We want to bid for a five-year framework from a group of public water utilities. Their workshops test returned water meters, and they need a two-axis XY stage that carries a reading and sealing head over trays of meters. Count on about 200 a year. The head weighs up to 3 kg, with its centre of mass within 50 mm of its mounting face. It has to cover 300 x 100 mm, both ways horizontal, at 600 mm/s and 0.3 g, and return to a spot within 0.03 mm. Trays up to 60 mm high slide in from the right, so nothing of ours may stand on the bench there.

The head bolts to an upright face: M3 on 32 x 20 mm and 3 mm pins on 24 x 20, the longer sizes along the 100 mm travel. The bench takes M5 screws from below, in two rows 47 mm apart at 100 mm pitch, with 4 mm locating pins. Three 8 mm lines go to the head and mustn't flex tighter than 65 mm. The whole thing, in any position, has to stay within 580 mm along the long travel, 450 across and 330 high, not counting the head or the cabinet's leads. Keep it under 8 kg so one technician can swap it. The controllers sit in their cabinet at 24 V. A stop cuts motor power but not position feedback, and nothing may drop.

The workshops are full of lime dust, and people will lean on whatever sticks out, say 100 N. The tender scores spares, so wearing parts should be catalogue items. Aim for €1,400 to build, with tooling spread over the framework. We mill, turn and assemble here. Around us are foundries, plastics and rubber moulders, board assemblers, platers, sheet-metal shops, gear cutters, printing bureaus and a profile mill.

## Design

**Keeping the right side of the bench free**

A gantry with a second rail would be stiffest, but that rail would stand where the trays come in. So everything stands on one line at the left and an arm reaches over the trays. I put the 300 mm travel (X) in the base and the 100 mm travel (Y) in the arm. The tool then works 80 to 180 mm from the X guide, and 3 kg gives at most 30 N x 0.18 m = 5.4 N m of roll. With the long travel in the arm, the same head would hang out to 380 mm and give 11 N m.

The arm adds an estimated 2.7 N m, so the X guide carries about 8 N m. A hand on the arm's tip adds 100 N x 0.231 m = 23 N m, for 31 N m in all. A 15 mm miniature rail block is catalogued at about 45 N m static roll. I use two, 43 mm apart, because the head also sits forward of the slider and pitches it. The Y slider carries only the head, so one long 9 mm block does there: the head and a 100 N hand on it make 130 N x 0.084 m = 11 N m of roll, against about 20 N m catalogued.

The trays also set the arm's height. The X slider's face is at 59.5 mm, and an arm bolted straight to it would touch a 60 mm tray. A 10 mm spacer block brings its underside to 69.5 mm. The arm itself is a T-profile bracket, with an 86 mm foot and an 8 mm web that rises to 148 mm. The tip load gives it only about 28 N m x 55 mm / 676,000 mm⁴ = 2 MPa in bending. How far the head, which hangs forward of the web, twists this open section is still to be tested.

**Thrust, speed and where the motors go**

A toothed belt pulling the slider directly is cheaper, but all its stretch and backlash would appear at the head. A ball screw of 12 mm lead reaches 600 mm/s at 3,000 rpm. I still use a belt between motor and screw, where it does less harm: the X pulley has 32 teeth of 2 mm, so 0.1 mm of belt error becomes 0.1 x 12/64 = 0.02 mm at the slider, and 0.025 mm on Y with its 24 teeth.

At 0.1 N m the screw gives 2π x 0.1 x 0.9 / 0.012 = 47 N, and I rate both axes at 45 N. X moves about 3.4 kg plus the head, so 0.3 g takes 6.4 x 2.94 = 19 N. The rest is there for friction and for spinning up screw and rotor. Y needs about 9 N. I estimate that the motors still give 80 N on X and 61 N on Y at full speed, before friction, which has to be tested.

In-line motors need no belt, but on X there is no room for one. The bearing housing ends at 467 mm. Two shafts nose to nose (48), the motor (48) and its encoder with plugs (28) bring that to 591 mm, over the limit before any cover is on. So the X motor folds back beside its screw, to the left, away from the trays. Y shares the design, and its motor folds upward. X takes a 42 mm motor. On Y a 42 mm motor in its housing would stand proud of the tool face, which is 43 mm from the base, so Y gets a 35 mm one.

Both axes are horizontal, so nothing drops without power and I fit no brakes. The encoders have their own 5 V cores, so a stop can cut the motors alone. They are incremental, and each axis homes against a rubber bumper, which saves limit switches.

**One actuator in two sizes**

The price decides this: one actuator design in two sizes, so the machining plans and the assembly routine are shared. Base, side covers and motor cover are 6063 profiles. 200 stages take 88 m of X base a year, enough to repay a die, and milling those channels from bar would cost more on every piece. Aluminium also keeps the stage liftable. The base's sole is milled first and the rail seat is cut from it.

End caps, bearing housings, carriages and tables are milled from 6061. Two 3 mm dowels at each end of the base hold the screw's bearings in line with the rail. The M4 clearance holes alone would let an X housing shift by 0.25 mm, while the dowels have 0.03 mm of play. The ball nut's seat is 0.3 mm larger than the nut, so the nut centres itself on the screw before its flange is tightened.

Belt covers and motor caps are ABS mouldings, and the slider covers are acetal. Six moulds at 200 a year look bold, but the framework means 1,000 of each, and a €5,000 mould then adds €5. They need 1° of draft, even walls and bosses cored from the open side.

Against lime dust, a 0.1 mm magnetic stainless strip closes the slot between the side covers of each axis. Rubber magnets hold it down, and it rises over two acetal guides inside the slider.

**Lines that move**

The head's lines run in a cable chain on Y and another on X, both 38 x 17 mm inside. On X, three 8 mm lines and the Y motor's own 8 mm lead take 32 of the 38 mm. The loops run at 75 and 74 mm radius. The X chain lies on a bent steel stand over the X motor, so it takes only 17 mm more bench width than the motor. The Y chain lies on a slotted aluminium tray behind the arm. A 3 mm steel joining plate on the web's top carries the tray's hangers and the X chain's upper bracket.

The Y lead ends in a socket in the chain stand, and the X lead plugs straight into its motor cap. A technician can unplug both without opening a cover.

**Order of building, and service**

Dowels and rail go onto the base, then the carriage, with its shoulder against the blocks. The ball screw passes through, and the bearing housing and front cap locate its ends. Only then is the nut tightened. Side covers, table, strip and slider cover follow, then motor plate, motor and belt. Slots let the motor move out by 1 mm, on Y by 0.9 mm, to tension the belt. Spacer and bracket go on X, Y goes on the bracket, and tray, stand with its block, and chains come last. In service, the side cover opposite the motor slides out to reach the nut's grease nipple, with the arm in place.

**Against the brief**

- Travel 300 x 100 mm and tool face: met, 302 x 102 mm between the stops, with M3 on 32 x 20 mm and 3 mm pin holes on 24 x 20.
- Bench pattern: met, M5 threads in rows 47 mm apart at 100 mm pitch, with 4 mm pin holes. Only the X base is screwed to the bench. Screwing the chain stand down too would take three more M5 holes, which the bench lacks. So the stand only rests there, and an aluminium block ahead of the motor ties it to the X base. Even if its foot hung free, 100 N on the chain's outer edge, 56 mm from the base, would make 5.6 N m. Over 6 mm of lever that is about 0.5 kN on each of the block's two M4 screws, which yield near 4 kN.
- 3 kg at 0.3 g and 600 mm/s: to be tested on X with real friction. The moving mass alone takes 19 N of the rated 45 N there. Missed on Y: to reach 600 mm/s and stop again at 0.3 g takes 0.6² / 2.94 = 0.12 m, so within 100 mm it peaks at about 540 mm/s. At 0.37 g it would reach 600 mm/s, for about 11 N: may the head take that, or will 540 mm/s do?
- Return within 0.03 mm: to be tested. The encoders sit on the motors and don't see belt error, so belt and nut play must be added up before release.
- Trays of 60 mm: met, 69.5 mm clear.
- Envelope: met, about 525 x 400 x 292 mm with both chains swept through their travel.
- Mass under 8 kg: not shown yet. The pieces add up to about 7.25 kg on estimate, so the first stage has to be weighed with its leads.
- Lines at 65 mm: met in the Y loop, where even on the chain's inner wall they run at 75 - 8.5 + 4 = 70.5 mm. To be tested in the X loop, where the lines turn 31° at each joint of the 40 mm links. Their fixed route between the chains is still to be tried.
- Stop and no drop: met. The motors run on the cabinet's 24 V. After a full power cut the stage must home again.
- Dust: to be tested. I claim no protection class.
- A 100 N hand: missed at the chain bracket, to be tested elsewhere. At the arm's tip, 31 N m over half the rail's width (7.5 mm) is 4.1 kN, and if only two M3 rail screws share it, stainless ones would be near yield. So they are class 12.9 steel, good for over 5 kN each. In the base's 6 mm floor they hold by 4.5 mm of thread, or about 0.75 x π x 3 x 4.5 = 32 mm² in shear. That makes 65 MPa, and 6063-T6 yields in shear at about 100 MPa, so the floor is thick enough. They are tightened to 1 N m, which suits the aluminium rather than the screws. That clamps with only about 1.7 kN each, so at 2.1 kN the rail could lift. How many screws share the load must be worked out, and the torque raised if it is only two. On the tray's rear edge, the three M4 screws in the web have only 3 mm of lever and take about 1.3 kN each. The chain stand reaches 208 mm past its block, over the motor, and how far that end gives under a hand needs a test too. At the outer edge of the X chain's upper end, 100 N x 88 mm / 23.4 mm³ makes 376 MPa beside the chain bracket's tie holes, and S355 yields at 355 MPa. That riser must become wider or thicker.
- Catalogue spares: met for guides, bearings, motors and belts, missed for the ball screws, whose ends and flanges are machined to our drawing, and for the strip guides, slider covers, bumpers and buffer rings, which are our own parts. The seal strips, slotted to fit, and the made-up Y lead miss too. Can the bid offer these as numbered spares that we stock for the five years, or would that lose too many points?
- €1,400: not costed. Parts, labour and tooling must be added up before we bid. The repeated actuator, the profiles and the shared moulding approach serve it.

Three more weak spots. The X chain's 40 mm links are coarse and bend 31° each, so it may run roughly. The Y chain's upper end sinks until the head's own bracket carries it. That bracket isn't in the model yet: can the buyer's head provide it? At the 140 N peak thrust the X belt pulls 29 N, against 10 N at rated torque, so its tension needs a test.

Once the chain bracket's riser is strengthened, the model that follows can go ahead as a first stage for these tests. Your answers on Y's speed, on spares and on the head's bracket can come meanwhile.

design.py (build123d, millimetres) builds the pieces and their assembly, and ends with product, the parts list, where each made piece names the folder of its shop programs. Its other words: bodies: what moves as one, the first standing still; joins: how the copies of a body hold; joints: a tree, each at 0 in the pose drawn; stops: copies that meet at the end of a range; loops: pins that close a linkage; couples: gears, screws, belts and cables; cables: drawn only; order: each copy with the way it comes from, and how far; show: about six seconds of the product at work; stands: false if it is held, hung or bolted down; mounted: what a wall, door or bench holds; limp: a chain's hinge; bends: pressed aside as the other moves; in_place: wound, tied or threaded where it sits; carries: the load of its use; yearly: how many are made in a year; spec: the ratings, loads, sizes and flows of such a product; drives: what moves each axis; tools: tool points with their payload. Part 1 of 3:

FILE: design.py
"""Two-axis cantilever Cartesian robot: two ball-screw sliders with folded motors, a T bracket and two cable chains.

The robot's X axis runs along y, its Y axis along x. Both actuators are one design in two sizes. In an actuator's
own frame x is across, y runs from the front cap to the motor end, and z rises from the underside of the base.
"""
import math
from collections import namedtuple

from build123d import *


UP, DOWN, FRONT, REAR, LEFT, RIGHT = (0, 0, 1), (0, 0, -1), (0, -1, 0), (0, 1, 0), (-1, 0, 0), (1, 0, 0)
PITCH = {2: 0.4, 2.5: 0.45, 3: 0.5, 4: 0.7, 5: 0.8, 6: 1}
CLEAR = {2: 2.4, 2.5: 2.9, 3: 3.4, 4: 4.5, 5: 5.5, 6: 6.6}
HEAD = {2.5: 4.5, 3: 5.5, 4: 7, 5: 8.5, 6: 10}  # ISO 4762
HEAD_ROOM = {2.5: 4.8, 3: 6, 4: 7.6}
SUNK_HEAD = 2.24  # ISO 10642: head diameter over thread diameter
WASHER = {3: (3.2, 7, 0.5), 4: (4.3, 9, 0.8), 5: (5.3, 10, 1), 6: (6.4, 12, 1.6)}  # ISO 7089
CLINCH = {4: (5.4, 7.9, 2), 6: (8.7, 11, 4)}  # shank, body, height
LEAD_IN = 0.3
DRAFT, PIN_DRAFT, SHUT_OFF, ROOT_RADIUS = 1, 0.6, 5, 0.8  # of the mouldings

# Sizes that both actuators share
FOOT_STEP = 0.4
BLOCK_LIFT, CASE_LIFT = 0.3, 0.5  # end blocks and folded drive stand back from the sole, so that only the base seats
COVER_SCREW_Y, SAW_PLAY = 3.5, 0.3
LUG_LENGTH, LUG_WIDTH, LUG_HEIGHT = 7, 6, 6
HOLDER_THICK, HOLDER_SPIGOT, SPIGOT_PLAY = 7, 3, 0.06
HEAD_PROUD = 1.5  # the holder screws' heads locate the bumper
BUFFER_RECESS = 0.5
END_PIN, PIN_DEPTH, PIN_GRIP, PIN_PLAY = 3, 4, 0.02, 0.03  # dowels are pressed into one piece and slip into the other
BEARING_FLOAT = 0.7
BEARING_PLAY, BEARING_GRIP = 0.01, 0.005  # play in the seats (H7) and on the thrust journal (g5), grip on the front journal (k5)
BEARING_PROUD = 0.3  # the holder bears on the thrust pair's outer ring, clear of the housing
SEAT_DEPTH, SEAT_RELIEF = 0.8, 1
SLIDER_GAP, TONGUE_PLAY = 0.8, 0.15
NUT_PLAY, NUT_RIB = 0.3, 0.5  # room for the ball nut to centre itself on its screw, and the rib over its seat
SHOULDER = 2.5  # height and width of the carriage's shoulder for the guide blocks' datum side
NIPPLE_D, NIPPLE_LENGTH, GREASE_WAY = 4, 4, 2
NOTCH_RADIUS = 2.8
STRIP_THICK, RIB_PITCH, RETAINER_THICK, RETAINER_PLAY = 0.1, 1.5, 0.8, 0.3
RIB_HEIGHT, LIP_GAP, LIP_RADIUS = 0.03, 0.55, 1.3
GUIDE_SINK = 0.5
CASE_DEPTH, CASE_WALL, CASE_PLAY, CASE_RADIUS = 30.5, 1.5, 0.35, 3
CASE_FLOOR, POST_D = 1.8, 6
TUBE_LENGTH = 98
TIE_INSET, TIE_BOSS, BOSS_LENGTH, INSERT_HOLE, BOSS_SKIN = 4.4, 8.4, 10, (4.04, 8), 1.2
TIE_HEAD = 4.5  # small heads clear the belt cover and the sliding motor's screws
CAP_TONGUE, CAP_PLAY = (20, 1.1, 3), 0.2  # width, thickness and length of the tongues that enter the motor cover
OUTLET_MOUTH, OUTLET_DEPTH, LATCH_NOTCH, BREATHER_D, BREATHER_AT = 19.5, 4, 8, 2.5, (-5, 9)
PLUG_FLATS, PLUG_BODY, PLUG_LENGTH = 18, 13, 45
PLUG_NOSE, PLUG_REACH, JACK_SIZE, JACK_LENGTH, JACK_FLANGE, JACK_BARB = 10, 9, (13, 16.5), 16, 1.5, 0.5
LATCH_WIDTH, LATCH_THICK, LATCH_SLIT, LATCH_RAMP = 3, 0.8, 0.8, 1.5
OUTLET_WALL, MOUTH_WALL, JACK_PLAY = 2, 1.5, 0.5
MOTOR_PILOT, MOTOR_SHAFT, SHAFT_LENGTH, REAR_SHAFT, BELT_TAKE_UP = 22, 5, 24, 5, 2  # NEMA 14 and NEMA 17
PILOT_SLOT, SHAFT_FLAT = 22.2, 0.5
BELT_PITCH, BELT_WIDTH, PITCH_LINE = 2, 6, 0.25  # 2GT belt
PULLEY_HUB, PULLEY_LENGTH = 7, 16
BOARD_SIZE, BOARD_THICK, BOARD_RADIUS, BOARD_STANDOFF = 30, 1.6, 2, 11
BOARD_HOLES = 19.05  # HEDS encoder pattern of the motors' rear faces: two M2.5 on a 0.75 inch circle
CABLE_HEADER_AT, MOTOR_HEADER_AT = (-4.5, -9.5), (8.5, -9.5)  # on the board
CABLE_HEADER, MOTOR_HEADER, HEADER_WIDTH, HEADER_HEIGHT, MATED_HEIGHT = 16, 6, 6, 8.8, 15.5  # Nano-Fit 2 x 6 and 2 x 2
CUP_D, CUP_SHAFT, CUP_WEB, CUP_PLAY, MAGNET_D, MAGNET_THICK = 8, 4, 0.8, 0.03, 6, 3
CABLE_D, PIGTAIL_D, LEAD_D, EARTH_LEAD_D, TERMINAL_LENGTH, TERMINAL_THICK = 8, 4.5, 3.4, 2.4, 12, 0.8

# One of the rounded bodies of a motor cap, from its open end: the radii of its nose and its edges, and the angles at which its two sides close in
Hump = namedtuple("Hump", "length height width nose edge tapers")
Outlet = namedtuple("Outlet", "reach height width edge")  # the block round the socket


class Actuator:
    """The named sizes of one actuator, and the stations that follow from them. A screw is (thread, length)."""

    def __init__(self, **sizes):
        self.__dict__.update(sizes)
        self.half = self.width / 2 - FOOT_STEP
        self.body_end = self.cap_thick + self.length
        self.housing_end = self.body_end + self.housing_length
        self.holder_face = self.body_end - BEARING_PROUD - HOLDER_THICK
        self.thrust_face = self.holder_face + HOLDER_THICK + HOLDER_SPIGOT
        self.thrust_end = self.thrust_face + 2 * self.thrust_bearing[2]
        self.passage_d = self.thrust_bearing[1] - 3
        self.holder_spot = (self.holder_screw_x, self.screw_z)
        self.pulley_face = self.housing_end + SHAFT_LENGTH - PULLEY_LENGTH
        self.lip_z = self.height - self.lip
        self.slot_half = self.neck_half + 0.5
        self.block_top = self.seat_z + self.block_height
        self.carriage_top = self.lip_z - 0.6
        self.carriage_step = self.wall_top + 0.8
        self.table_z = self.height + SLIDER_GAP
        self.neck_top = self.table_z + self.tongue
        self.bridge_top = self.crest_z - 0.4
        self.land_z = self.shell_top - self.shell_wall
        self.landing = self.shell_length / 2 - 3
        self.guide_end = (self.crest_half + self.landing) / 2
        self.guide_screw_y = self.bridge_half + 5
        self.motor_z = CASE_LIFT + self.case_height / 2
        self.centres = (self.belt_length - BELT_PITCH * self.teeth) / 2
        self.motor_x = self.side * math.sqrt(self.centres**2 - (self.screw_z - self.motor_z) ** 2)
        self.tube_x = self.side * (self.tube_from + self.tube_width / 2)
        self.pulley_d = self.teeth * BELT_PITCH / math.pi - 2 * PITCH_LINE
        self.cap_wall = self.tube_wall + CAP_PLAY + CAP_TONGUE[1]
        self.grease_y = self.nut_length - 5
        self.rear_travel = self.holder_face - self.bumper_thick - self.home - self.carriage_rear
        self.front_travel = self.home - self.carriage_front - self.flange_thick - (self.cap_thick + self.buffer_thick - BUFFER_RECESS)


X = Actuator(
    name="X", side=-1, stroke=300, home=370,
    # base and side covers
    width=58, height=46, foot=2, seam=19.5, corner=4.5, skin=1.6,
    length=438, wall_top=23.5, wall_in=19, seat_z=6, lip=2.6, magnet_width=3,
    mount_screw=(5, 16), mount_x=23.5, mount_ys=(70, 170, 270, 370), mount_pin=4, mount_pin_ys=(120, 320),
    cover_screw=(3, 8), cover_screw_x=15,
    # front cap and bearing housing
    cap_thick=7, cap_half=27.8, cap_edge=2, end_screw=(4, 12), end_spots=((23.5, 19.5), (19, 5)),
    housing_length=22, housing_screw=(4, 25), holder_screw=(4, 12), holder_screw_x=14, pin_spot=(24, 12), bumper_thick=8, buffer_thick=10,
    # MGN15 guide with two C blocks
    rail_width=15, rail_height=10, rail_from=41, rail_length=398, rail_pitch=40, rail_holes=10, rail_sink=4.5, rail_screw=(3, 10),
    block_width=32, block_height=16, block_gap=4, block_length=42.1, block_holes=(25, 20), block_ys=(-1.5, 41.5), block_screw=(3, 20), block_thread=4,
    # ball screw and its bearings (bore, outside, width)
    screw_d=12, lead=12, screw_z=30, nut_d=24, nut_length=24, flange_thick=5, flange_x=16.5, flange_screw=(4, 12),
    thrust_bearing=(8, 19, 6), front_bearing=(6, 15, 5), lock_pitch=1, lock_nut=(17, 14, 6.5), pulley_bore=6,
    # slider
    carriage_front=47.5, carriage_rear=58.5, carriage_half=21, neck_half=7.5, tongue=1.5,
    bridge_half=19, table_screw=(5, 16), table_screw_ys=(-12.4, 0, 12.4),
    face_z=59.5, pad_x=(11.5, 20), pad_y=(6, 32), face_screw=5, face_holes=(31, 50), face_pin=4, face_pin_play=PIN_PLAY, face_pins=24,
    crest_z=55, crest_half=24, guide_screw=(3, 12),
    shell_width=51, shell_length=116, shell_top=58.5, shell_wall=2.4, shell_radius=4, shell_notch=(8.3, 3.1), shell_screw=(3, 8),
    strip_width=22, strip_ribs=14, retainer_length=33, retainer_x=5.4, retainer_screw=(3, 6), rear_retainer=17.5,
    # folded drive
    tube_from=32, tube_width=56, case_height=46, tube_wall=1.5, cap_roll=-90, outlet=Outlet(79, 33, 38, 4), outlet_at=(-4, 0), latch_recess=None,
    humps=(Hump(77, 46, 39, 28, 5, (1, 1)), Hump(75, 38, 56, 20, 3, (4, 4)), Hump(BOSS_LENGTH, 46, 56, 4, 3, (4, 4))),
    plate_thick=6, plate_screw=(4, 12), plate_spots=((17, 32), (11, 11)), case_spots=((19, 42), (19, 5), (-60, 42), (-60, 5)),
    motor_size=42.3, motor_holes=31, motor_length=48, motor_screw=(3, 10), teeth=32, belt_length=184, hub_d=16, slack_at=(0, -28, 0),
)
Y = Actuator(
    name="Y", side=1, stroke=100, home=151,
    # base and side covers
    width=40, height=35, length=185, foot=1.5, seam=14, corner=3, skin=1.2,
    wall_top=17.5, wall_in=13, seat_z=5.5, lip=2.4, magnet_width=2,
    mount_screw=(4, 16), mount_x=16, mount_ys=(70, 120, 170), mount_pin=3, mount_pin_ys=(95, 145),
    cover_screw=(2.5, 6), cover_screw_x=12.4,
    # front cap and bearing housing
    cap_thick=8, cap_half=19.2, cap_edge=1.5, end_screw=(3, 12), end_spots=((16, 14), (14, 4)),
    housing_length=17, housing_screw=(3, 20), holder_screw=(2.5, 12), holder_screw_x=11.5, pin_spot=(16, 8.8), bumper_thick=6, buffer_thick=8,
    # MGN9H guide
    rail_width=9, rail_height=6.5, rail_from=31.5, rail_length=153, rail_pitch=20, rail_holes=8, rail_sink=3.5, rail_screw=(3, 8),
    block_width=20, block_height=10, block_gap=2, block_length=39.9, block_holes=(15, 16), block_ys=(10,), block_screw=(3, 16), block_thread=3,
    # ball screw and its bearings (bore, outside, width)
    screw_d=8, lead=12, screw_z=22, nut_d=18, nut_length=20, flange_thick=4, flange_x=12.5, flange_screw=(3, 10),
    thrust_bearing=(6, 17, 6), front_bearing=(5, 11, 5), lock_pitch=0.75, lock_nut=(14.5, 12, 5), pulley_bore=5,
    # slider
    carriage_front=30.5, carriage_rear=27.5, carriage_half=16, neck_half=4.5, tongue=1.1,
    bridge_half=10.5, table_screw=(3, 12), table_screw_ys=(-6, 6),
    face_z=43, pad_x=(7.4, 12.6), pad_y=(4, 20.7), face_screw=3, face_holes=(20, 32), face_pin=3, face_pin_play=0, face_pins=24,  # M3 and 3 H7 for the tool
    crest_z=40.2, crest_half=15, guide_screw=(3, 8),
    shell_width=37, shell_length=77, shell_top=42.5, shell_wall=1.7, shell_radius=3, shell_notch=(6.2, 2.1), shell_screw=(2, 6),
    strip_width=14.4, strip_ribs=0, retainer_length=24, retainer_x=9, retainer_screw=(2.5, 6), rear_retainer=4.5,
    # folded drive
    tube_from=21, tube_width=47, case_height=38, tube_wall=1, cap_roll=0, outlet=Outlet(56, 22.5, 23, 1), outlet_at=(-7, 1.5), latch_recess=(34.5, 20),
    humps=(Hump(59.5, 47, 38, 47, 3, (3, 1)),),
    plate_thick=5, plate_screw=(3, 10), plate_spots=((14, 28), (11, 9.5)), case_spots=((-5, 34), (-5, 5), (45, 34), (45, 5)),
    motor_size=35.2, motor_holes=26, motor_length=52, motor_screw=(3, 8), teeth=24, belt_length=138, hub_d=14, slack_at=(2.5, -10, 2),
)

# Spacer and T bracket
SPACER_WIDTH, SPACER_LENGTH, SPACER_THICK, SPACER_RADIUS = 45, 86, 10, 2
BRACKET_LENGTH, BRACKET_FOOT, BRACKET_WEB, BRACKET_PAD = 212, 6, 8, 0.5
BRACKET_RELIEF, RELIEF_DEPTH, FOOT_HOLE = 32, 1, (150, 343)
BRACKET_X, BRACKET_Z = -SPACER_WIDTH / 2, X.face_z + SPACER_THICK
ARM_TIP, ARM_Y, ARM_Z = 231, 350.5, 127.5
WEB_PROUD = 0.5  # lifts the joining plate's tab clear of the Y base
PAD_BOTTOM, WEB_TOP = ARM_Z - Y.width / 2, ARM_Z + Y.width / 2 + WEB_PROUD

# Joining plate, hangers and chain tray
PLATE_THICK, PLATE_X, PLATE_REAR, PLATE_CHAMFER = 3, (0, 203.5), 395.5, 14.5
TAB_X, TAB_FRONT, TAB_HOLE = 181, 327.5, (193, 336)
PLATE_SCREW_XS, PLATE_SCREW_Y = (41, 98, 148), ARM_Y + 4.5
HANGER_XS, HANGER_LENGTH, HANGER_Y = (64, 164), 52, (371.5, 393)
HANGER_FLANGE, HANGER_LEG, HANGER_BOTTOM = 11, 8, 119
HANGER_CAP_SCREWS, HANGER_FLUSH_SCREWS = ((-19.5, 383.5), (1, 383.5)), ((21.5, 388.5), (21.5, 375.5))
TRAY_SCREW_X, TRAY_SCREW_Z, CABLE_RUN_Y = 12, 125, 370.5
TRAY_Y, TRAY_Z, TRAY_LENGTH, TRAY_WIDTH, TRAY_HEIGHT, TRAY_WALL = 385.5, 108.5, 238, 87.5, 10.5, 1.8
TRAY_LIP, TRAY_LIP_HEIGHT, TRAY_BEAD = 3.5, 22.5, 1.5
TRAY_SLOTS, SLOT_MOUTH, SLOT_ROOM = (25, 47, 60, 73), 7.5, 10.4  # for DIN 557 M6 square nuts

# Cable chains: closed links, 38 x 17 inside, bend radius 75
CHAIN_WIDTH, CHAIN_HEIGHT, CHAIN_ROOM, CHAIN_RADIUS = 48, 22, (38, 17), 75
CHEEK, CHAIN_PIN, BOSS_PROUD = 2.5, 10, 0.5
CHAIN_PLAY, STOP_PLAY, PIN_BORE = 0.1, 0.6, 7
WING_RADIUS, WING_THICK, EYE_RADIUS, CHEEK_RELIEF = 9, 1.4, 7.5, 2
X_END_SOLE = 1.2  # the X ends are that much thicker underneath, for the arched links
PIVOT_HEIGHT, END_FLOOR, END_LENGTH, END_SCREWS = 11.5, 2.5, 39, ((-11, -32), (11, -18))
COMB_LENGTH, COMB_TOOTH, COMB_PITCH = 16, 6, 10
# crown: how far the backs of long links arch, to keep the loop round; span and rise: from the fixed pivot to the moving one, along the lower run and upward
Chain = namedtuple("Chain", "links pitch crown span rise")
# The X chain's weight takes up some of the play of its stops, so its loop stands a little lower than two radii
X_CHAIN, Y_CHAIN = Chain(13, 40, 1.5, 185.5, 148), Chain(20, 20, 0, -57, 150)  # links and their pitch
X_CHAIN_AT, Y_CHAIN_X = (-61, 174), 95.5

# Chain stand and chain bracket
STAND_THICK, STAND_BEND, STAND_Y, STAND_WEB, STAND_EDGE, STAND_TOP = 2.5, 2, (132, 430), -92, -33.5, 66.5
STAND_FOOT = -105
# The block that ties the stand to the X base: its ends, the heights of its underside, top and lip, and the lip's thickness. The X lead passes over it
STAND_BLOCK_Y, STAND_BLOCK_Z, STAND_BLOCK_LIP = (182, 222), (2.5, 14.5, 23), 12
BLOCK_TO_BASE, BLOCK_TO_STAND = (29, 8.5), (10, 13)  # pitch and height of its screws
STAND_BLOCK_SCREW, STAND_BLOCK_BITE = (4, 25), 6
WINDOW_YS, WINDOW_Z, WINDOW_RADIUS = ((146, 188), (290, 349), (361, 420)), (10, 54), 3
SOCKET_SPOT, EARTH_SPOT = (232, 44), (277, 13)
SOCKET_THREAD, SOCKET_PITCH, SOCKET_FLATS, SOCKET_PLAY, SOCKET_LENGTH, SOCKET_BACK, SOCKET_NUT = 15, 1, 13.5, 0.3, 24, 12, (17, 3)
RISER_THICK, RISER_BEND, RISER_X, RISER_Y, RISER_FOOT = 3, 3, 4.5, (356, 380), 35.5
RISER_PAD_X, RISER_PAD_Y = (-85, -36), (318.5, 351)
RISER_TOP = STAND_TOP + X_CHAIN.rise
RISER_SCREW_XS = (16, 30)
TIE_PITCH, TIE_ZS, TIE_HOLE = 12, (180, 200), 4.2

X.frame = Location()
Y.frame = Plane(origin=(ARM_TIP, ARM_Y, ARM_Z), x_dir=UP, z_dir=FRONT).location
X_CHAIN_FRAME = Pos(*X_CHAIN_AT, STAND_TOP + X_END_SOLE + PIVOT_HEIGHT)
Y_CHAIN_FRAME = Location((Y_CHAIN_X, TRAY_Y + sum(TRAY_SLOTS[:2]) / 2, TRAY_Z + TRAY_HEIGHT + PIVOT_HEIGHT), (0, 0, -90))

# ---------------------------------------------------------------- sketches and holes

STANDING, HANGING = (Align.CENTER, Align.CENTER, Align.MIN), (Align.CENTER, Align.CENTER, Align.MAX)

# A pattern of holes. kind: drill, counterbore, countersink, tap, blind tap, ream, seat or recess; way: into the metal
Holes = namedtuple("Holes", "name kind way spots d depth head sink", defaults=(0, 0))


def cut_holes(patterns):
    """Cuts hole patterns into the part that is being built."""
    for h in patterns:
        with Locations([facing(spot, -Vector(h.way)) for spot in h.spots]):
            Cylinder(h.d / 2, h.depth, align=HANGING, mode=Mode.SUBTRACT)
            if h.kind == "blind tap":
                Cylinder((h.d - PITCH[h.d]) / 2, h.depth + 3 * PITCH[h.d], align=HANGING, mode=Mode.SUBTRACT)
            elif h.kind == "counterbore":
                Cylinder(h.head / 2, h.sink, align=HANGING, mode=Mode.SUBTRACT)
            elif h.kind == "countersink":
                Cone(h.d / 2, h.head / 2, (h.head - h.d) / 2, align=HANGING, mode=Mode.SUBTRACT)
            elif h.kind in ("seat", "ream"):
                Cone(h.d / 2, h.d / 2 + LEAD_IN, LEAD_IN, align=HANGING, mode=Mode.SUBTRACT)
            if h.kind == "ream":  # the drill's point
                with Locations((0, 0, -h.depth)):
                    Cone(0, h.d / 2, 0.3 * h.d, align=HANGING, mode=Mode.SUBTRACT)


def facing(spot, way):
    """A place at spot whose z axis points that way."""
    return Plane(origin=spot, x_dir=REAR if Vector(way).X else RIGHT, z_dir=way).location


def drawn(length, angle=DRAFT):
    """How far a drafted face leans over that length."""
    return length * math.tan(math.radians(angle))


def station(y):
    """The plane across the actuator at y: sketch in (x, z); it extrudes toward the front."""
    return Plane.XZ.offset(-y)


def outline(corners):
    """A polygon from corners (u, v, radius)."""
    turn = sum(p[0] * q[1] - q[0] * p[1] for p, q in zip(corners, corners[1:] + corners[:1]))
    with BuildSketch() as sketch:
        Polygon(*[c[:2] for c in (corners if turn > 0 else corners[::-1])], align=None)
        for radius in sorted({c[2] for c in corners} - {0}):
            spots = [Vector(c[:2]) for c in corners if c[2] == radius]
            fillet([v for v in sketch.vertices() if any((Vector(v) - s).length < 1e-4 for s in spots)], radius)
    return sketch.sketch


def oblong(u0, u1, v0, v1, radius=0):
    """Corners of a rectangle."""
    (u0, u1), (v0, v1) = sorted((u0, u1)), sorted((v0, v1))
    return [(u0, v0, radius), (u1, v0, radius), (u1, v1, radius), (u0, v1, radius)]


def symmetric(right):
    """Corners of a section from those of its right half, bottom to top."""
    return right + [(-u, v, radius) for u, v, radius in reversed(right)]


def pairs(spots, y):
    """Each (x, z) and its mirror image, at the station y."""
    return [(s * x, y, z) for x, z in spots for s in (-1, 1)]


def grid(pitches, z, y=0):
    """The four corners of a hole pattern about (0, y)."""
    return [(i * pitches[0] / 2, y + j * pitches[1] / 2, z) for j in (-1, 1) for i in (-1, 1)]


# ---------------------------------------------------------------- actuator: body


def base_section(a, stock=0):
    """In (x, z); stock lies on the sole, which is milled as the datum of the rail seat."""
    inner = a.half - a.skin - 0.1
    return symmetric([(a.width / 2, -stock, 0), (a.width / 2, a.foot, 0), (a.half, a.foot + FOOT_STEP, 0), (a.half, a.seam, 0.4), (inner, a.seam, 0),
                      (inner, a.wall_top, 0.5), (a.wall_in, a.wall_top, 0.5), (a.wall_in, a.seat_z + SEAT_DEPTH, a.corner)])


def end_pin_holes(a, y, way, play=PIN_PLAY):
    """Two dowels in each end of the base hold the screw's bearings in line with the rail."""
    return Holes("dowels", "ream", way, pairs([a.pin_spot], y), END_PIN + play, PIN_DEPTH + 1)


def rail_hole_ys(a):
    return [a.rail_from + a.rail_length / 2 + a.rail_pitch * (k - (a.rail_holes - 1) / 2) for k in range(a.rail_holes)]


def base_holes(a):
    end, mount = a.end_screw[0], a.mount_screw[0]
    holes = [Holes("rail screws", "tap", DOWN, [(0, y, a.seat_z) for y in rail_hole_ys(a)], a.rail_screw[0], a.seat_z),
             Holes("mounting threads", "blind tap", UP, [p for y in a.mount_ys for p in pairs([(a.mount_x, 0)], y)], mount, 2 * mount + 1),
             Holes("locating holes", "ream", UP, [(a.mount_x, y, 0) for y in a.mount_pin_ys], a.mount_pin + PIN_PLAY, PIN_DEPTH + 1),
             Holes("front cap threads", "blind tap", REAR, pairs(a.end_spots, a.cap_thick), end, 2 * end + 2.5),
             Holes("housing threads", "blind tap", FRONT, pairs(a.end_spots, a.body_end), end, 2 * end + 2.5),
             end_pin_holes(a, a.cap_thick, REAR, -PIN_GRIP), end_pin_holes(a, a.body_end, FRONT, -PIN_GRIP)]
    earth = Holes("earth point", "tap", RIGHT, [(-a.half, *EARTH_SPOT)], 4, a.half - a.wall_in + 2)
    stand = Holes("stand block threads", "blind tap", RIGHT, stand_block_spots(-a.half, BLOCK_TO_BASE), STAND_BLOCK_SCREW[0], STAND_BLOCK_BITE + 1)
    return holes + [earth, stand] if a is X else holes


def make_base(a):
    with BuildPart() as base:
        with BuildSketch(station(a.body_end)):
            add(outline(base_section(a)))
            # the rail lies against the seat's left shoulder
            add(outline(oblong(-a.rail_width / 2, a.rail_width / 2 + SEAT_RELIEF, a.seat_z, a.wall_top)), mode=Mode.SUBTRACT)
        extrude(amount=a.length)
        cut_holes(base_holes(a))
    return base.part


def side_cover_section(a):
    rebate, inner = a.slot_half + a.magnet_width, a.half - a.skin
    return [(inner, a.seam, 0), (a.half, a.seam, 0.4), (a.half, a.height, a.corner), (rebate, a.height, 0), (rebate, a.height - 1, 0),
            (a.slot_half, a.height - 1, 0), (a.slot_half, a.lip_z, 0.4), (inner, a.lip_z, a.corner / 2)]


def side_cover_holes(a):
    spots = [(a.cover_screw_x, s * (a.length / 2 - COVER_SCREW_Y), a.height) for s in (-1, 1)]
    return [Holes("cover screws", "drill", DOWN, spots, CLEAR[a.cover_screw[0]], a.lip)]


def make_side_cover(a):
    with BuildPart() as cover:
        with BuildSketch(Plane.XZ):
            add(outline(side_cover_section(a)))
        extrude(amount=a.length / 2 - SAW_PLAY, both=True)
        cut_holes(side_cover_holes(a))
    return cover.part


def front_cap_outline(a):
    return oblong(-a.cap_half, a.cap_half, BLOCK_LIFT, a.height + RETAINER_THICK, a.corner)


def front_cap_holes(a):
    d, (_, outside, width) = a.end_screw[0], a.front_bearing
    return [Holes("upper cap screws", "drill", REAR, pairs(a.end_spots[:1], d), CLEAR[d], a.cap_thick - d),
            Holes("lower cap screws", "counterbore", REAR, pairs(a.end_spots[1:], 0), CLEAR[d], a.cap_thick, HEAD_ROOM[d], d),
            Holes("buffer recess", "recess", FRONT, [(0, a.cap_thick, a.screw_z)], a.nut_d, BUFFER_RECESS),
            Holes("bearing seat", "seat", FRONT, [(0, a.cap_thick - BUFFER_RECESS, a.screw_z)], outside + BEARING_PLAY, width + BEARING_FLOAT - BUFFER_RECESS),
            end_pin_holes(a, a.cap_thick, FRONT),
            Holes("retainer screws", "blind tap", DOWN, pairs([(a.retainer_x, a.height)], a.cap_thick / 2), a.retainer_screw[0], 6),
            Holes("cover screws", "tap", DOWN, pairs([(a.cover_screw_x, a.lip_z)], a.cap_thick + COVER_SCREW_Y), a.cover_screw[0], LUG_HEIGHT)]


def make_front_cap(a):
    d, (x, z) = a.end_screw[0], a.end_spots[0]
    with BuildPart() as cap:
        with BuildSketch(station(a.cap_thick)):
            add(outline(front_cap_outline(a)))
        extrude(amount=a.cap_thick)
        fillet(cap.faces().sort_by(Axis.Y)[0].edges(), a.cap_edge)
        with Locations((0, a.cap_thick / 2, a.height)):  # seat of the strip retainer
            Box(a.retainer_length + 2 * RETAINER_PLAY, a.cap_thick, RETAINER_THICK, align=STANDING, mode=Mode.SUBTRACT)
        with BuildSketch(station(d)):  # the upper screw heads lie in notches that open to the sides
            with Locations((-x - d, z), (x + d, z)):
                SlotCenterToCenter(2 * d, HEAD_ROOM[d])
        extrude(amount=d, mode=Mode.SUBTRACT)
        with Locations(pairs([(a.cover_screw_x, a.lip_z)], a.cap_thick + LUG_LENGTH / 2)):  # lugs under the side covers
            Box(LUG_WIDTH, LUG_LENGTH, LUG_HEIGHT, align=HANGING)
        cut_holes(front_cap_holes(a))
    return cap.part


def housing_outline(a):
    return symmetric([(a.half, BLOCK_LIFT, 1), (a.half, a.height, a.corner)])


def housing_holes(a):
    d, length = a.housing_screw[0], a.housing_length
    return [Holes("sleeve passage", "drill", REAR, [(0, 0, a.screw_z)], a.passage_d, length),
            Holes("bearing seat", "seat", REAR, [(0, 0, a.screw_z)], a.thrust_bearing[1] + BEARING_PLAY, a.thrust_end - a.body_end),
            end_pin_holes(a, 0, REAR),
            Holes("holder screws", "blind tap", REAR, pairs([a.holder_spot], 0), a.holder_screw[0], a.holder_screw[0] + 4.5),
            Holes("housing screws", "counterbore", FRONT, pairs(a.end_spots, length), CLEAR[d], length, HEAD_ROOM[d], d + 0.5),
            Holes("plate screws", "blind tap", FRONT, pairs(a.plate_spots, length), a.plate_screw[0], a.plate_screw[0] + 3),
            Holes("retainer screws", "blind tap", DOWN, pairs([(a.retainer_x, a.height)], a.rear_retainer), a.retainer_screw[0], 6)]


def make_bearing_housing(a):
    with BuildPart() as housing:
        with BuildSketch(station(a.housing_length)):
            add(outline(housing_outline(a)))
        extrude(amount=a.housing_length)
        cut_holes(housing_holes(a))
    return housing.part


def holder_outline(a):
    narrow, flare = a.wall_in - 0.5, 3.5
    return symmetric([(narrow, a.screw_z - a.thrust_bearing[1] / 2 - 2, 2), (narrow, a.wall_top + 1, 5.5), (narrow + flare, a.wall_top + 1 + flare, 2), (narrow + flare, a.lip_z, 1)])


def holder_holes(a):
    d = a.holder_screw[0]
    return [Holes("screw passage", "drill", REAR, [(0, 0, a.screw_z)], a.passage_d, HOLDER_THICK + HOLDER_SPIGOT),
            Holes("holder screws", "counterbore", REAR, pairs([a.holder_spot], 0), CLEAR[d], HOLDER_THICK, HEAD_ROOM[d], d - HEAD_PROUD),
            Holes("cover screws", "blind tap", DOWN, pairs([(a.cover_screw_x, a.lip_z)], HOLDER_THICK + BEARING_PROUD - COVER_SCREW_Y), a.cover_screw[0], a.cover_screw[1] - 1.5)]


def make_bearing_holder(a):
    """Its spigot enters the bearing seat; two screws on a diameter press it evenly on the thrust pair."""
    with BuildPart() as holder:
        with BuildSketch(station(HOLDER_THICK)):
            add(outline(holder_outline(a)))
        extrude(amount=HOLDER_THICK)
        with BuildSketch(station(HOLDER_THICK + HOLDER_SPIGOT)):
            with Locations((0, a.screw_z)):
                Circle((a.thrust_bearing[1] - SPIGOT_PLAY) / 2)
        extrude(amount=HOLDER_SPIGOT)
        chamfer(holder.edges().sort_by(Axis.Y)[-1], LEAD_IN)
        cut_holes(holder_holes(a))
    return holder.part


def make_bumper(a):
    """A pad of 70 Shore A astride the screw, as large as the carriage's rear face. A run-in at full speed
    (X 1.8 J, Y 0.9 J) squeezes it by a third; 4 mm (Y 3 mm) are free before anything else meets."""
    with BuildPart() as bumper:
        with BuildSketch():
            add(outline(oblong(-a.carriage_half, a.carriage_half, a.wall_top + 0.5, a.carriage_top, 1.5)))
            SlotCenterToCenter(2 * a.screw_z, a.passage_d, rotation=90, mode=Mode.SUBTRACT)
            with Locations((0, a.screw_z)):
                with GridLocations(2 * a.holder_screw_x, 0, 2, 1):
                    Circle(HEAD_ROOM[a.holder_screw[0]] / 2, mode=Mode.SUBTRACT)
        extrude(amount=a.bumper_thick)
    return bumper.part


def make_ring(bore, outside, length):
    with BuildPart() as ring:
        with BuildSketch():
            Circle(outside / 2)
            Circle(bore / 2, mode=Mode.SUBTRACT)
        extrude(amount=length)
    return ring.part


def sleeve_sizes(a):
    """Bore, outside and length of the sleeve between the thrust bearings and the lock nut."""
    return a.thrust_bearing[0] + 0.1, a.thrust_bearing[0] + 2.5, a.pulley_face - 0.5 - a.lock_nut[2] - a.thrust_end


def make_spacer_sleeve(a):
    return make_ring(*sleeve_sizes(a))


def make_buffer_ring(a):
    return make_ring(a.front_bearing[1] + 0.6, a.nut_d - 0.2, a.buffer_thick)


# ---------------------------------------------------------------- actuator: slider


def block_screw_z(a):
    return a.block_top + a.block_screw[1] - a.block_thread + 0.5


def block_screw_spots(a, z, y=0):
    return [spot for block in a.block_ys for spot in grid(a.block_holes, z, y + block)]


def nipple_spot(a, y=0):
    """On the side away from the motor, where the side cover slides out with the arm in place."""
    return -a.side * a.carriage_half, y - a.carriage_front + a.grease_y, a.screw_z


def carriage_holes(a):
    front, top, d, inward = -a.carriage_front, a.neck_top, a.block_screw[0], (a.side, 0, 0)
    to_passage = top - a.screw_z - a.screw_d / 2 + 0.3
    return [Holes("screw passage", "drill", REAR, [(0, front, a.screw_z)], a.screw_d + 1.5, a.carriage_front + a.carriage_rear),
            Holes("nut seat", "seat", REAR, [(0, front, a.screw_z)], a.nut_d + NUT_PLAY, a.nut_length + 0.5),
            Holes("flange screws", "blind tap", REAR, pairs([(a.flange_x, a.screw_z)], front), a.flange_screw[0], a.flange_screw[0] + 4),
            Holes("block screws", "counterbore", DOWN, block_screw_spots(a, a.carriage_top), CLEAR[d], a.carriage_top - a.block_top,
                  HEAD_ROOM[d], a.carriage_top - block_screw_z(a)),
            Holes("table screws", "tap", DOWN, [(0, y, top) for y in a.table_screw_ys], a.table_screw[0], to_passage),
            Holes("guide screws", "tap", DOWN, [(0, s * a.guide_screw_y, top) for s in (-1, 1)], a.guide_screw[0], to_passage),
            Holes("grease nipple", "ream", inward, [nipple_spot(a)], NIPPLE_D - PIN_GRIP, NIPPLE_LENGTH + 1),
            Holes("grease way", "drill", inward, [nipple_spot(a)], GREASE_WAY, a.carriage_half - a.nut_d / 2 + 0.5)]


def make_carriage(a):
    """Sits on the guide blocks, against their datum side, and holds the ball nut; its neck rises through the slot between the side covers."""
    sole, half, low = a.block_width / 2, a.carriage_half, a.block_top - SHOULDER
    with BuildPart() as carriage:
        with BuildSketch(station(a.carriage_rear)):
            add(outline(symmetric([(sole, a.block_top, 0), (sole, a.carriage_step, 0), (half, a.carriage_step, 0), (half, a.carriage_top, 0)])))
            add(outline(oblong(-sole - SHOULDER, -sole, low, a.carriage_step)))
        extrude(amount=a.carriage_front + a.carriage_rear)
        chamfer(carriage.edges().filter_by(Axis.Y).group_by(Axis.Z)[0].sort_by(Axis.X)[-1], LEAD_IN)
        with Locations((0, 0, a.carriage_top)):
            Box(2 * a.neck_half - TONGUE_PLAY, 2 * a.guide_end, a.neck_top - a.carriage_top, align=STANDING)
            Box(2 * a.neck_half - TONGUE_PLAY, a.carriage_front, NUT_RIB, align=(Align.CENTER, Align.MAX, Align.MIN))
        chamfer(carriage.edges().filter_by(Axis.Y).group_by(Axis.Z)[-1], LEAD_IN)
        cut_holes(carriage_holes(a))
    return carriage.part


def table_holes(a):
    d = a.table_screw[0]
    return [Holes("face threads", "tap", DOWN, grid(a.face_holes, a.face_z), a.face_screw, a.face_z - a.table_z),
            Holes("face dowel holes", "ream", DOWN, grid((a.face_holes[0], a.face_pins), a.face_z), a.face_pin + a.face_pin_play, PIN_DEPTH + 1),
            Holes("table screws", "countersink", DOWN, [(0, y, a.bridge_top) for y in a.table_screw_ys], CLEAR[d], a.bridge_top - a.neck_top, SUNK_HEAD * d),
            Holes("slider cover screws", "tap", DOWN, pairs([(a.face_holes[0] / 2, a.land_z)], 0), a.shell_screw[0], a.land_z - a.table_z)]


def make_table(a):
    """Two bars with two pads each; the seal strip passes between them, over the bridge."""
    with BuildPart() as table:
        with BuildSketch(Plane.XY.offset(a.table_z)):
            Rectangle(2 * a.pad_x[1], 2 * a.pad_y[1])
            with Locations((0, -a.bridge_half - a.pad_y[1]), (0, a.bridge_half + a.pad_y[1])):
                RectangleRounded(2 * a.pad_x[0], 2 * a.pad_y[1], NOTCH_RADIUS, mode=Mode.SUBTRACT)
        extrude(amount=a.face_z - a.table_z)
        with Locations((0, 0, a.bridge_top)):  # channel for the strip
            Box(2 * a.pad_x[0], 2 * a.pad_y[1], a.height, align=STANDING, mode=Mode.SUBTRACT)
        with Locations((0, 0, a.land_z)):  # lands for the slider cover
            Box(2 * a.pad_x[1], 2 * a.pad_y[0], a.height, align=STANDING, mode=Mode.SUBTRACT)
        with Locations((0, 0, a.table_z)):  # groove that keys it to the carriage's neck
            Box(2 * a.neck_half, 2 * a.pad_y[1], a.tongue, align=STANDING, mode=Mode.SUBTRACT)
        chamfer(table.edges().filter_by(Axis.Y).group_by(Axis.Z)[0].sort_by_distance((0, 0, 0))[:2], LEAD_IN)
        cut_holes(table_holes(a))
    return table.part


def strip_radius(a):
    """Radius of the two arcs on which the strip climbs from the side covers to the crest."""
    run, rise = a.landing - a.crest_half, a.crest_z - a.height
    return (run**2 + rise**2) / (4 * rise)


def guide_outline(a):
    """Side view of a strip guide: its top follows the strip down to where the curve turns."""
    run, drop = a.guide_end - a.crest_half, (a.crest_z - a.height) / 2
    knee = a.crest_half + (run**2 + drop**2) / (2 * run)
    return [(a.bridge_half, a.neck_top, 0), (a.guide_end, a.neck_top, 0), (a.guide_end, a.crest_z - drop, 0),
            (knee, a.crest_z, strip_radius(a) - 0.3), (a.bridge_half, a.crest_z, 0)]


def guide_holes(a):
    d = a.guide_screw[0]
    return [Holes("guide screw", "countersink", DOWN, [(0, a.guide_screw_y, a.crest_z)], CLEAR[d], a.crest_z - a.neck_top, SUNK_HEAD * d + 2 * GUIDE_SINK)]


def make_strip_guide(a):
    with BuildPart() as guide:
        with BuildSketch(Plane.YZ):
            add(outline(guide_outline(a)))
        extrude(amount=a.neck_half, both=True)
        cut_holes(guide_holes(a))
    return guide.part


def slider_cover_room(a):
    """The inside of the slider cover, with the notches that pass over the side covers' screws."""
    width, height = a.shell_notch
    with BuildPart() as notches:
        with BuildSketch(Plane.XY.offset(a.table_z)):
            with GridLocations(2 * a.cover_screw_x, 0, 2, 1):
                Rectangle(width, a.shell_length + 1)
        extrude(amount=height, taper=SHUT_OFF)
        fillet(notches.edges().filter_by(Axis.Y).group_by(Axis.Z)[-1], 1.2)
    with BuildPart() as room:
        with BuildSketch(Plane.XY.offset(a.table_z)):
            RectangleRounded(a.shell_width - 2 * a.shell_wall, 2 * a.landing, 1.5)
        extrude(amount=a.land_z - a.table_z, taper=DRAFT)
        fillet(room.faces().sort_by(Axis.Z)[-1].edges(), ROOT_RADIUS)
        add(notches.part)
    return room.part


def make_slider_cover(a):
    d = a.shell_screw[0]
    with BuildPart() as cover:
        with BuildSketch(Plane.XY.offset(a.table_z)):
            RectangleRounded(a.shell_width, a.shell_length, a.shell_radius)
        extrude(amount=a.shell_top - a.table_z, taper=DRAFT)
        fillet(cover.faces().sort_by(Axis.Z)[-1].edges(), a.shell_radius / 3)
        add(slider_cover_room(a), mode=Mode.SUBTRACT)
        with BuildSketch(Plane.YZ):  # rounded lips lay the strip down again
            with Locations([(s * (a.landing + 1.5), a.height + STRIP_THICK + LIP_GAP + LIP_RADIUS) for s in (-1, 1)]):
                Circle(LIP_RADIUS)
        extrude(amount=a.strip_width / 2 - 0.5, both=True)
        with BuildSketch(Plane.XY.offset(a.land_z)):  # windows for the pads
            with GridLocations(sum(a.pad_x), sum(a.pad_y), 2, 2):
                Rectangle(a.pad_x[1] - a.pad_x[0] + 2 * CASE_PLAY, a.pad_y[1] - a.pad_y[0] + 2 * CASE_PLAY)
        extrude(amount=a.shell_wall, mode=Mode.SUBTRACT)
        cut_holes([Holes("screws", "countersink", DOWN, pairs([(a.face_holes[0] / 2, a.shell_top)], 0), CLEAR[d], a.shell_wall, SUNK_HEAD * d)])
    return cover.part


def make_strip_retainer(a):
    with BuildPart() as retainer:
        with BuildSketch():
            RectangleRounded(a.retainer_length, a.cap_thick - 2 * RETAINER_PLAY, 0.8)
            with GridLocations(2 * a.retainer_x, 0, 2, 1):
                Circle(CLEAR[a.retainer_screw[0]] / 2, mode=Mode.SUBTRACT)
        extrude(amount=RETAINER_THICK)
    return retainer.part


# ---------------------------------------------------------------- actuator: folded drive


def case_outline(a, inset=0):
    """The belt case across body and motor."""
    return oblong(-a.side * (a.width / 2 - inset), a.side * (a.tube_from + a.tube_width - inset), CASE_LIFT + inset, CASE_LIFT + a.case_height - inset, CASE_RADIUS - inset)


def motor_spots(a, y):
    return [(a.motor_x + u, y, a.motor_z + v) for u, v, _ in grid((a.motor_holes, a.motor_holes), 0)]


def tie_spots(a, y):
    """The two tie bolts lie in opposite corners of the motor cover."""
    return [(a.tube_x + s * (a.tube_width / 2 - TIE_INSET), y, a.motor_z + s * (a.case_height / 2 - TIE_INSET)) for s in (-1, 1)]


def motor_plate_holes(a):
    t = a.plate_thick
    return [Holes("lock nut room", "drill", FRONT, [(0, t, a.screw_z)], a.lock_nut[0] + 2, t),
            Holes("plate screws", "drill", FRONT, pairs(a.plate_spots, t), CLEAR[a.plate_screw[0]], t),
            Holes("tie bolts", "drill", FRONT, tie_spots(a, t), CLEAR[3], t),
            Holes("belt cover screws", "tap", FRONT, [(x, t, z) for x, z in a.case_spots], 3, t)]


def make_motor_plate(a):
    """The motor's NEMA pilot and screws slide in slots to tension the belt."""
    with BuildPart() as plate:
        with BuildSketch(station(a.plate_thick)):
            add(outline(case_outline(a, CASE_WALL + CASE_PLAY)))
            with Locations((a.motor_x, a.motor_z)):
                SlotCenterToCenter(BELT_TAKE_UP, PILOT_SLOT, mode=Mode.SUBTRACT)
                with GridLocations(a.motor_holes, a.motor_holes, 2, 2):
                    SlotCenterToCenter(BELT_TAKE_UP, CLEAR[3], mode=Mode.SUBTRACT)
        extrude(amount=a.plate_thick)
        chamfer(plate.faces().sort_by(Axis.Y)[0].inner_wires().sort_by(SortBy.LENGTH)[-1].edges(), LEAD_IN)
        cut_holes(motor_plate_holes(a))
    return plate.part


def belt_cover_room(a):
    """The room round the belt, less four screw posts that grow out of the long walls and stand on the motor plate; with the screws' holes."""
    with BuildPart() as posts:
        with BuildSketch(station(a.plate_thick)):
            with Locations([(x, z + math.copysign(POST_D / 2, z - a.motor_z)) for x, z in a.case_spots]):
                SlotCenterToCenter(POST_D, POST_D, rotation=90)
        extrude(amount=-CASE_DEPTH, taper=-DRAFT)
    with BuildPart() as room:
        with BuildSketch(station(CASE_PLAY)):
            add(outline(case_outline(a, CASE_WALL)))
        extrude(amount=CASE_PLAY + CASE_FLOOR - CASE_DEPTH, taper=DRAFT)
        fillet(room.faces().sort_by(Axis.Y)[-1].edges(), ROOT_RADIUS)
        add(posts.part, mode=Mode.SUBTRACT)
        hole, length = CLEAR[3] / 2, CASE_DEPTH - a.plate_thick
        with Locations([facing((x, CASE_DEPTH, z), FRONT) for x, z in a.case_spots]):
            Cone(hole, hole + drawn(length, PIN_DRAFT), length, align=STANDING)
    return room.part


def make_belt_cover(a):
    with BuildPart() as cover:
        with BuildSketch(station(CASE_PLAY)):
            add(outline(case_outline(a)))
        extrude(amount=CASE_PLAY - CASE_DEPTH, taper=DRAFT)
        fillet(cover.faces().sort_by(Axis.Y)[-1].edges(), CASE_WALL)
        add(belt_cover_room(a), mode=Mode.SUBTRACT)
    return cover.part


def tube_section(a):
    """The motor cover about its own middle. Four ribs channel the tie bolts and seat on the motor plate."""
    with BuildSketch() as section:
        RectangleRounded(a.tube_width, a.case_height, CASE_RADIUS)
        RectangleRounded(a.tube_width - 2 * a.tube_wall, a.case_height - 2 * a.tube_wall, CASE_RADIUS - a.tube_wall, mode=Mode.SUBTRACT)
        with GridLocations(a.tube_width - 4.6, a.case_height - 14, 2, 2):
            SlotOverall(4, 1.6)
    return section.sketch


def make_motor_cover(a):
    with BuildPart() as cover:
        with BuildSketch():
            add(tube_section(a))
        extrude(amount=TUBE_LENGTH)
    return cover.part


def cap_place(a):
    """The motor cap's own frame: the middle of its open end, with x toward its curved face, which looks up on both axes."""
    return Location((a.tube_x, a.housing_end - TUBE_LENGTH, a.motor_z), (0, a.cap_roll, 0))


def cap_sizes(a):
    """Height and width of the motor cap."""
    return (a.case_height, a.tube_width) if a.cap_roll else (a.tube_width, a.case_height)


def hump(a, sizes, wall=0):
    """One rounded body of the motor cap: flat underneath, with a nose that curves down. With wall: the room inside."""
    low, length, half = wall - cap_sizes(a)[0] / 2, sizes.length - wall, sizes.width / 2 - wall
    top = low + sizes.height - 2 * wall
    with BuildPart() as body:
        with BuildSketch():
            add(outline([(-sizes.height, 0, 0), (top, 0, 0), (top - drawn(length), -length, sizes.nose - wall), (-sizes.height, -length, 0)]))
            add(outline([(low, 0, 0), (sizes.height, 0, 0), (sizes.height, -2 * length, 0), (low + drawn(2 * length), -2 * length, 0)]), mode=Mode.INTERSECT)
        extrude(amount=sizes.width, both=True)
        with BuildSketch(Plane.YZ):
            Polygon((0, -half), (0, half), (-length, half - drawn(length, sizes.tapers[1])), (-length, drawn(length, sizes.tapers[0]) - half), align=None)
        extrude(amount=sizes.height, both=True, mode=Mode.INTERSECT)
        sides = body.faces().sort_by(Axis.Z)
        fillet([edge for side in (sides[0], sides[-1]) for edge in side.edges() if edge.center().Y < -1], max(sizes.edge - wall, ROOT_RADIUS))
    return body.part


def outlet_block(a, wall=0):
    """The rounded block that stands out of the cap's nose and carries the socket. With wall: the room inside."""
    with BuildPart() as block:
        with BuildSketch(station(wall - a.outlet.reach)):
            with Locations(a.outlet_at):
                Rectangle(a.outlet.height - 2 * wall, a.outlet.width - 2 * wall)
        extrude(amount=-JACK_LENGTH, taper=-DRAFT)
        fillet(block.edges() - block.faces().sort_by(Axis.Y)[-1].edges(), max(a.outlet.edge - wall, ROOT_RADIUS))
    return block.part


def cap_ties(a):
    """The lower and the upper tie bolt in the cap's frame, as (x, z), each with the corner of the cap in which it lies."""
    high, wide = cap_sizes(a)
    spots = [(cap_place(a).inverse() * Pos(spot)).position for spot in tie_spots(a, 0)]
    return [((p.X, p.Z), (math.copysign(high / 2, p.X), math.copysign(wide / 2, p.Z))) for p in spots]


def latch_recess(a, wall=0):
    """Room for a finger over the outlet block. With wall: what it takes from the cap's inside."""
    reach, width = a.latch_recess
    with BuildPart() as recess:
        with BuildSketch(station(wall - reach)):
            with Locations((a.outlet_at[0] + a.outlet.height / 2 + drawn(a.outlet.reach - reach) - wall, a.outlet_at[1])):
                RectangleRounded(a.tube_width, width + 2 * wall, ROOT_RADIUS + wall, align=(Align.MIN, Align.CENTER))
        extrude(amount=reach, taper=-DRAFT)
    return recess.part


def outlet_spot(a):
    return a.outlet_at[0], -a.outlet.reach, a.outlet_at[1]

def motor_cap_room(a):
    """The room for the pigtail, with the holes for the tie bolts' inserts."""
    (ties, corners), (bore, depth) = zip(*cap_ties(a)), INSERT_HOLE
    with BuildPart() as pins:  # the upper boss runs on under the roof, and is cored out to its end
        for (x, z), length in zip(ties, (depth, a.humps[-1].length)):
            with Locations(facing((x, 0, z), FRONT)):
                Cone(bore / 2, bore / 2 - drawn(length, PIN_DRAFT), length, align=STANDING)
        add(hump(a, a.humps[-1], BOSS_SKIN), mode=Mode.INTERSECT)
    with BuildPart() as room:
        for sizes in a.humps:
            add(hump(a, sizes, a.cap_wall))
        if a.latch_recess:
            add(latch_recess(a, OUTLET_WALL), mode=Mode.SUBTRACT)
        else:
            add(outlet_block(a, a.cap_wall))
        with BuildSketch(station(OUTLET_DEPTH + OUTLET_WALL - a.outlet.reach)):  # wall round the plug's mouth
            with Locations(a.outlet_at):
                RectangleRounded(OUTLET_MOUTH + 2 * MOUTH_WALL, OUTLET_MOUTH + 2 * MOUTH_WALL, 2 + MOUTH_WALL)
        extrude(amount=JACK_LENGTH, taper=-DRAFT, mode=Mode.SUBTRACT)
        with BuildSketch(Plane.XZ):  # bosses for the inserts
            with Locations(*corners):
                RectangleRounded(2 * TIE_BOSS, 2 * TIE_BOSS, TIE_BOSS - TIE_INSET)
        extrude(amount=TUBE_LENGTH, taper=-DRAFT, mode=Mode.SUBTRACT)
        add(pins.part)
    return room.part


def motor_cap_holes(a):
    return [Holes("breather", "drill", LEFT, [(cap_sizes(a)[0] / 2, *BREATHER_AT)], BREATHER_D, a.cap_wall + 0.5)] if a is Y else []


def make_motor_cap(a, drilled=True):
    (high, wide), (tongue_width, _, tongue_length) = cap_sizes(a), CAP_TONGUE
    channel, inset = TIE_BOSS - OUTLET_WALL, a.tube_wall + CAP_PLAY
    with BuildPart() as tongues:  # they locate it in the motor cover
        with BuildSketch(Plane.XZ):
            Rectangle(high - 2 * inset, wide - 2 * inset)
        extrude(amount=-tongue_length)
        chamfer(tongues.edges().group_by(Axis.Y)[-1], LEAD_IN)
        with BuildSketch(Plane.XZ):
            Rectangle(high, tongue_width)
            Rectangle(tongue_width, wide)
            Rectangle(high - 2 * a.cap_wall, wide - 2 * a.cap_wall, mode=Mode.SUBTRACT)
        extrude(amount=-tongue_length, mode=Mode.INTERSECT)
    with BuildPart() as cap:
        for sizes in a.humps:
            add(hump(a, sizes))
        if a.latch_recess:
            add(latch_recess(a), mode=Mode.SUBTRACT)
        add(outlet_block(a))
        with BuildSketch(station(-BOSS_LENGTH)):  # a channel before the lower boss keeps the wall even
            with Locations(cap_ties(a)[0][1]):
                RectangleRounded(2 * channel, 2 * channel, channel - TIE_INSET)
        extrude(amount=TUBE_LENGTH, taper=-DRAFT, mode=Mode.SUBTRACT)
        with BuildSketch(station(OUTLET_DEPTH - a.outlet.reach)):  # mouth round the plug
            with Locations(a.outlet_at):
                RectangleRounded(OUTLET_MOUTH, OUTLET_MOUTH, 2)
        extrude(amount=JACK_LENGTH, taper=-DRAFT, mode=Mode.SUBTRACT)
        if a.latch_recess:
            with BuildSketch(station(OUTLET_DEPTH - a.outlet.reach)):  # notch for the plug's latch
                with Locations(a.outlet_at):
                    Rectangle(a.outlet.height, LATCH_NOTCH, align=(Align.MIN, Align.CENTER))
            extrude(amount=JACK_LENGTH, taper=-DRAFT, mode=Mode.SUBTRACT)
        add(motor_cap_room(a), mode=Mode.SUBTRACT)
        add(tongues.part)
        with BuildSketch(station(OUTLET_DEPTH - a.outlet.reach)):  # the socket's opening, which also passes its pigtail's plug
            with Locations(a.outlet_at):
                Rectangle(JACK_SIZE[0] + JACK_PLAY, JACK_SIZE[1] + JACK_PLAY)
        extrude(amount=-OUTLET_WALL, mode=Mode.SUBTRACT)
        if drilled:
            cut_holes(motor_cap_holes(a))
    return cap.part


def make_magnet_cup():
    """Centres the encoder magnet on the motor's rear shaft."""
    length = CUP_SHAFT + CUP_WEB + MAGNET_THICK
    with BuildPart() as cup:
        Cylinder(CUP_D / 2, length, align=STANDING)
        with Locations((0, 0, length)):
            CounterBoreHole((MOTOR_SHAFT + CUP_PLAY) / 2, (MAGNET_D + CUP_PLAY) / 2, MAGNET_THICK)
    return cup.part


def make_encoder_board():
    with BuildPart() as board:
        with BuildSketch():
            RectangleRounded(BOARD_SIZE, BOARD_SIZE, BOARD_RADIUS)
            with GridLocations(BOARD_HOLES, 0, 2, 1):
                Circle(1.35, mode=Mode.SUBTRACT)
        extrude(amount=BOARD_THICK)
    return board.part


# ---------------------------------------------------------------- between the axes


def spacer_outline():
    return oblong(-SPACER_WIDTH / 2, SPACER_WIDTH / 2, -SPACER_LENGTH / 2, SPACER_LENGTH / 2, SPACER_RADIUS)


def spacer_pins(z, y=0):
    return [(s * X.face_holes[0] / 2, y - X.face_pins / 2, z) for s in (-1, 1)]


def spacer_holes():
    return [Holes("bracket screws", "drill", DOWN, grid(X.face_holes, SPACER_THICK), CLEAR[X.face_screw], SPACER_THICK),
            Holes("dowels", "ream", DOWN, spacer_pins(SPACER_THICK), X.face_pin - PIN_GRIP, SPACER_THICK + 1)]


def make_spacer_block():
    with BuildPart() as spacer:
        with BuildSketch():
            add(outline(spacer_outline()))
        extrude(amount=SPACER_THICK)
        cut_holes(spacer_holes())
    return spacer.part


def bracket_section(stock=0):
    """In (y, z); stock lies on the sole and on the pad that carries the Y base."""
    front, rear, sole, top = X.home - SPACER_LENGTH / 2, X.home + SPACER_LENGTH / 2, BRACKET_Z - stock, BRACKET_Z + BRACKET_FOOT
    a, b, relief = X.home - BRACKET_RELIEF / 2, X.home + BRACKET_RELIEF / 2, BRACKET_Z + RELIEF_DEPTH
    back, pad = ARM_Y + BRACKET_WEB, PAD_BOTTOM
    return [(front, sole, 0), (a, sole, 0), (a, relief, 0.4), (b, relief, 0.4), (b, sole, 0), (rear, sole, 0), (rear, top, 0.5), (back, top, 5),
            (back, WEB_TOP, 0.5), (ARM_Y - stock, WEB_TOP, 0), (ARM_Y - stock, pad, 0), (ARM_Y + BRACKET_PAD, pad, 0), (ARM_Y + BRACKET_PAD, top, 0.8), (front, top, 0.5)]


def arm_screw_spots(y):
    return [(ARM_TIP - along, y, ARM_Z + s * Y.mount_x) for along in Y.mount_ys for s in (-1, 1)]


def arm_pin_spots(y):
    return [(ARM_TIP - along, y, ARM_Z + Y.mount_x) for along in Y.mount_pin_ys]


def plate_screw_spots(z):
    return [(x, PLATE_SCREW_Y, z) for x in PLATE_SCREW_XS]


def bracket_holes():
    return [Holes("bracket screws", "drill", UP, grid(X.face_holes, BRACKET_Z, X.home), CLEAR[X.face_screw], BRACKET_FOOT),
            Holes("sole dowels", "ream", UP, spacer_pins(BRACKET_Z + RELIEF_DEPTH, X.home), X.face_pin + PIN_PLAY, PIN_DEPTH),
            Holes("arm screws", "drill", REAR, arm_screw_spots(ARM_Y), CLEAR[Y.mount_screw[0]], BRACKET_WEB),
            Holes("arm dowels", "ream", REAR, arm_pin_spots(ARM_Y), Y.mount_pin - PIN_GRIP, PIN_DEPTH + 1),
            Holes("plate screws", "blind tap", DOWN, plate_screw_spots(WEB_TOP), 4, 8)]


def foot_hole():
    return Holes("spare hole", "drill", UP, [(*FOOT_HOLE, BRACKET_Z)], CLEAR[X.face_screw], BRACKET_FOOT)


def make_arm_bracket():
    with BuildPart() as bracket:
        with BuildSketch(Plane.YZ.offset(BRACKET_X)):
            add(outline(bracket_section()))
        extrude(amount=BRACKET_LENGTH)
        cut_holes(bracket_holes() + [foot_hole()])
    return bracket.part


def hanger_spots(screws, z, xs=HANGER_XS):
    return [(x + u, y, z) for x in xs for u, y in screws]


def riser_screw_spots(z):
    return [(x, sum(RISER_Y) / 2, z) for x in RISER_SCREW_XS]


def plate_tie_spots():  # for a tie round the Y cable, between the hangers
    return [(sum(HANGER_XS) / 2, CABLE_RUN_Y + s * TIE_PITCH / 2, 0) for s in (-1, 1)]


def joining_plate_blank():
    (left, right), front = PLATE_X, ARM_Y + 0.3
    with BuildSketch() as blank:
        add(outline([(left, front, 1), (TAB_X, front, 1.5), (TAB_X, TAB_FRONT, 2), (right, TAB_FRONT, 2), (right, PLATE_REAR - PLATE_CHAMFER, 1),
                     (right - PLATE_CHAMFER, PLATE_REAR, 1), (left, PLATE_REAR, 2)]))
        with Locations(hanger_spots(HANGER_CAP_SCREWS, 0) + riser_screw_spots(0) + plate_tie_spots()):
            Circle(CLEAR[4] / 2, mode=Mode.SUBTRACT)
    return blank.sketch


def joining_plate_holes():
    return [Holes("tie mount", "tap", DOWN, [(*TAB_HOLE, PLATE_THICK)], 3, PLATE_THICK),
            Holes("joining screws", "drill", DOWN, plate_screw_spots(PLATE_THICK), CLEAR[4], PLATE_THICK),
            Holes("hanger screws", "countersink", DOWN, hanger_spots(HANGER_FLUSH_SCREWS, PLATE_THICK), CLEAR[3], PLATE_THICK, SUNK_HEAD * 3)]


def make_joining_plate():
    with BuildPart() as plate:
        with BuildSketch():
            add(joining_plate_blank())
        extrude(amount=PLATE_THICK)
        cut_holes(joining_plate_holes())
    return plate.part


def hanger_holes():
    return [Holes("plate screws", "blind tap", DOWN, hanger_spots(HANGER_CAP_SCREWS, WEB_TOP, [0]), 4, 6),
            Holes("flush screws", "blind tap", DOWN, hanger_spots(HANGER_FLUSH_SCREWS, WEB_TOP, [0]), 3, 6),
            Holes("tray screws", "tap", FRONT, pairs([(TRAY_SCREW_X, TRAY_SCREW_Z)], TRAY_Y), 4, HANGER_LEG)]


def make_tray_hanger():
    with BuildPart() as hanger:
        with BuildSketch(Plane.YZ):
            add(outline(oblong(*HANGER_Y, WEB_TOP - HANGER_FLANGE, WEB_TOP)))
            add(outline(oblong(TRAY_Y - HANGER_LEG, TRAY_Y, HANGER_BOTTOM, WEB_TOP)))
        extrude(amount=HANGER_LENGTH / 2, both=True)
        cut_holes(hanger_holes())
    return hanger.part
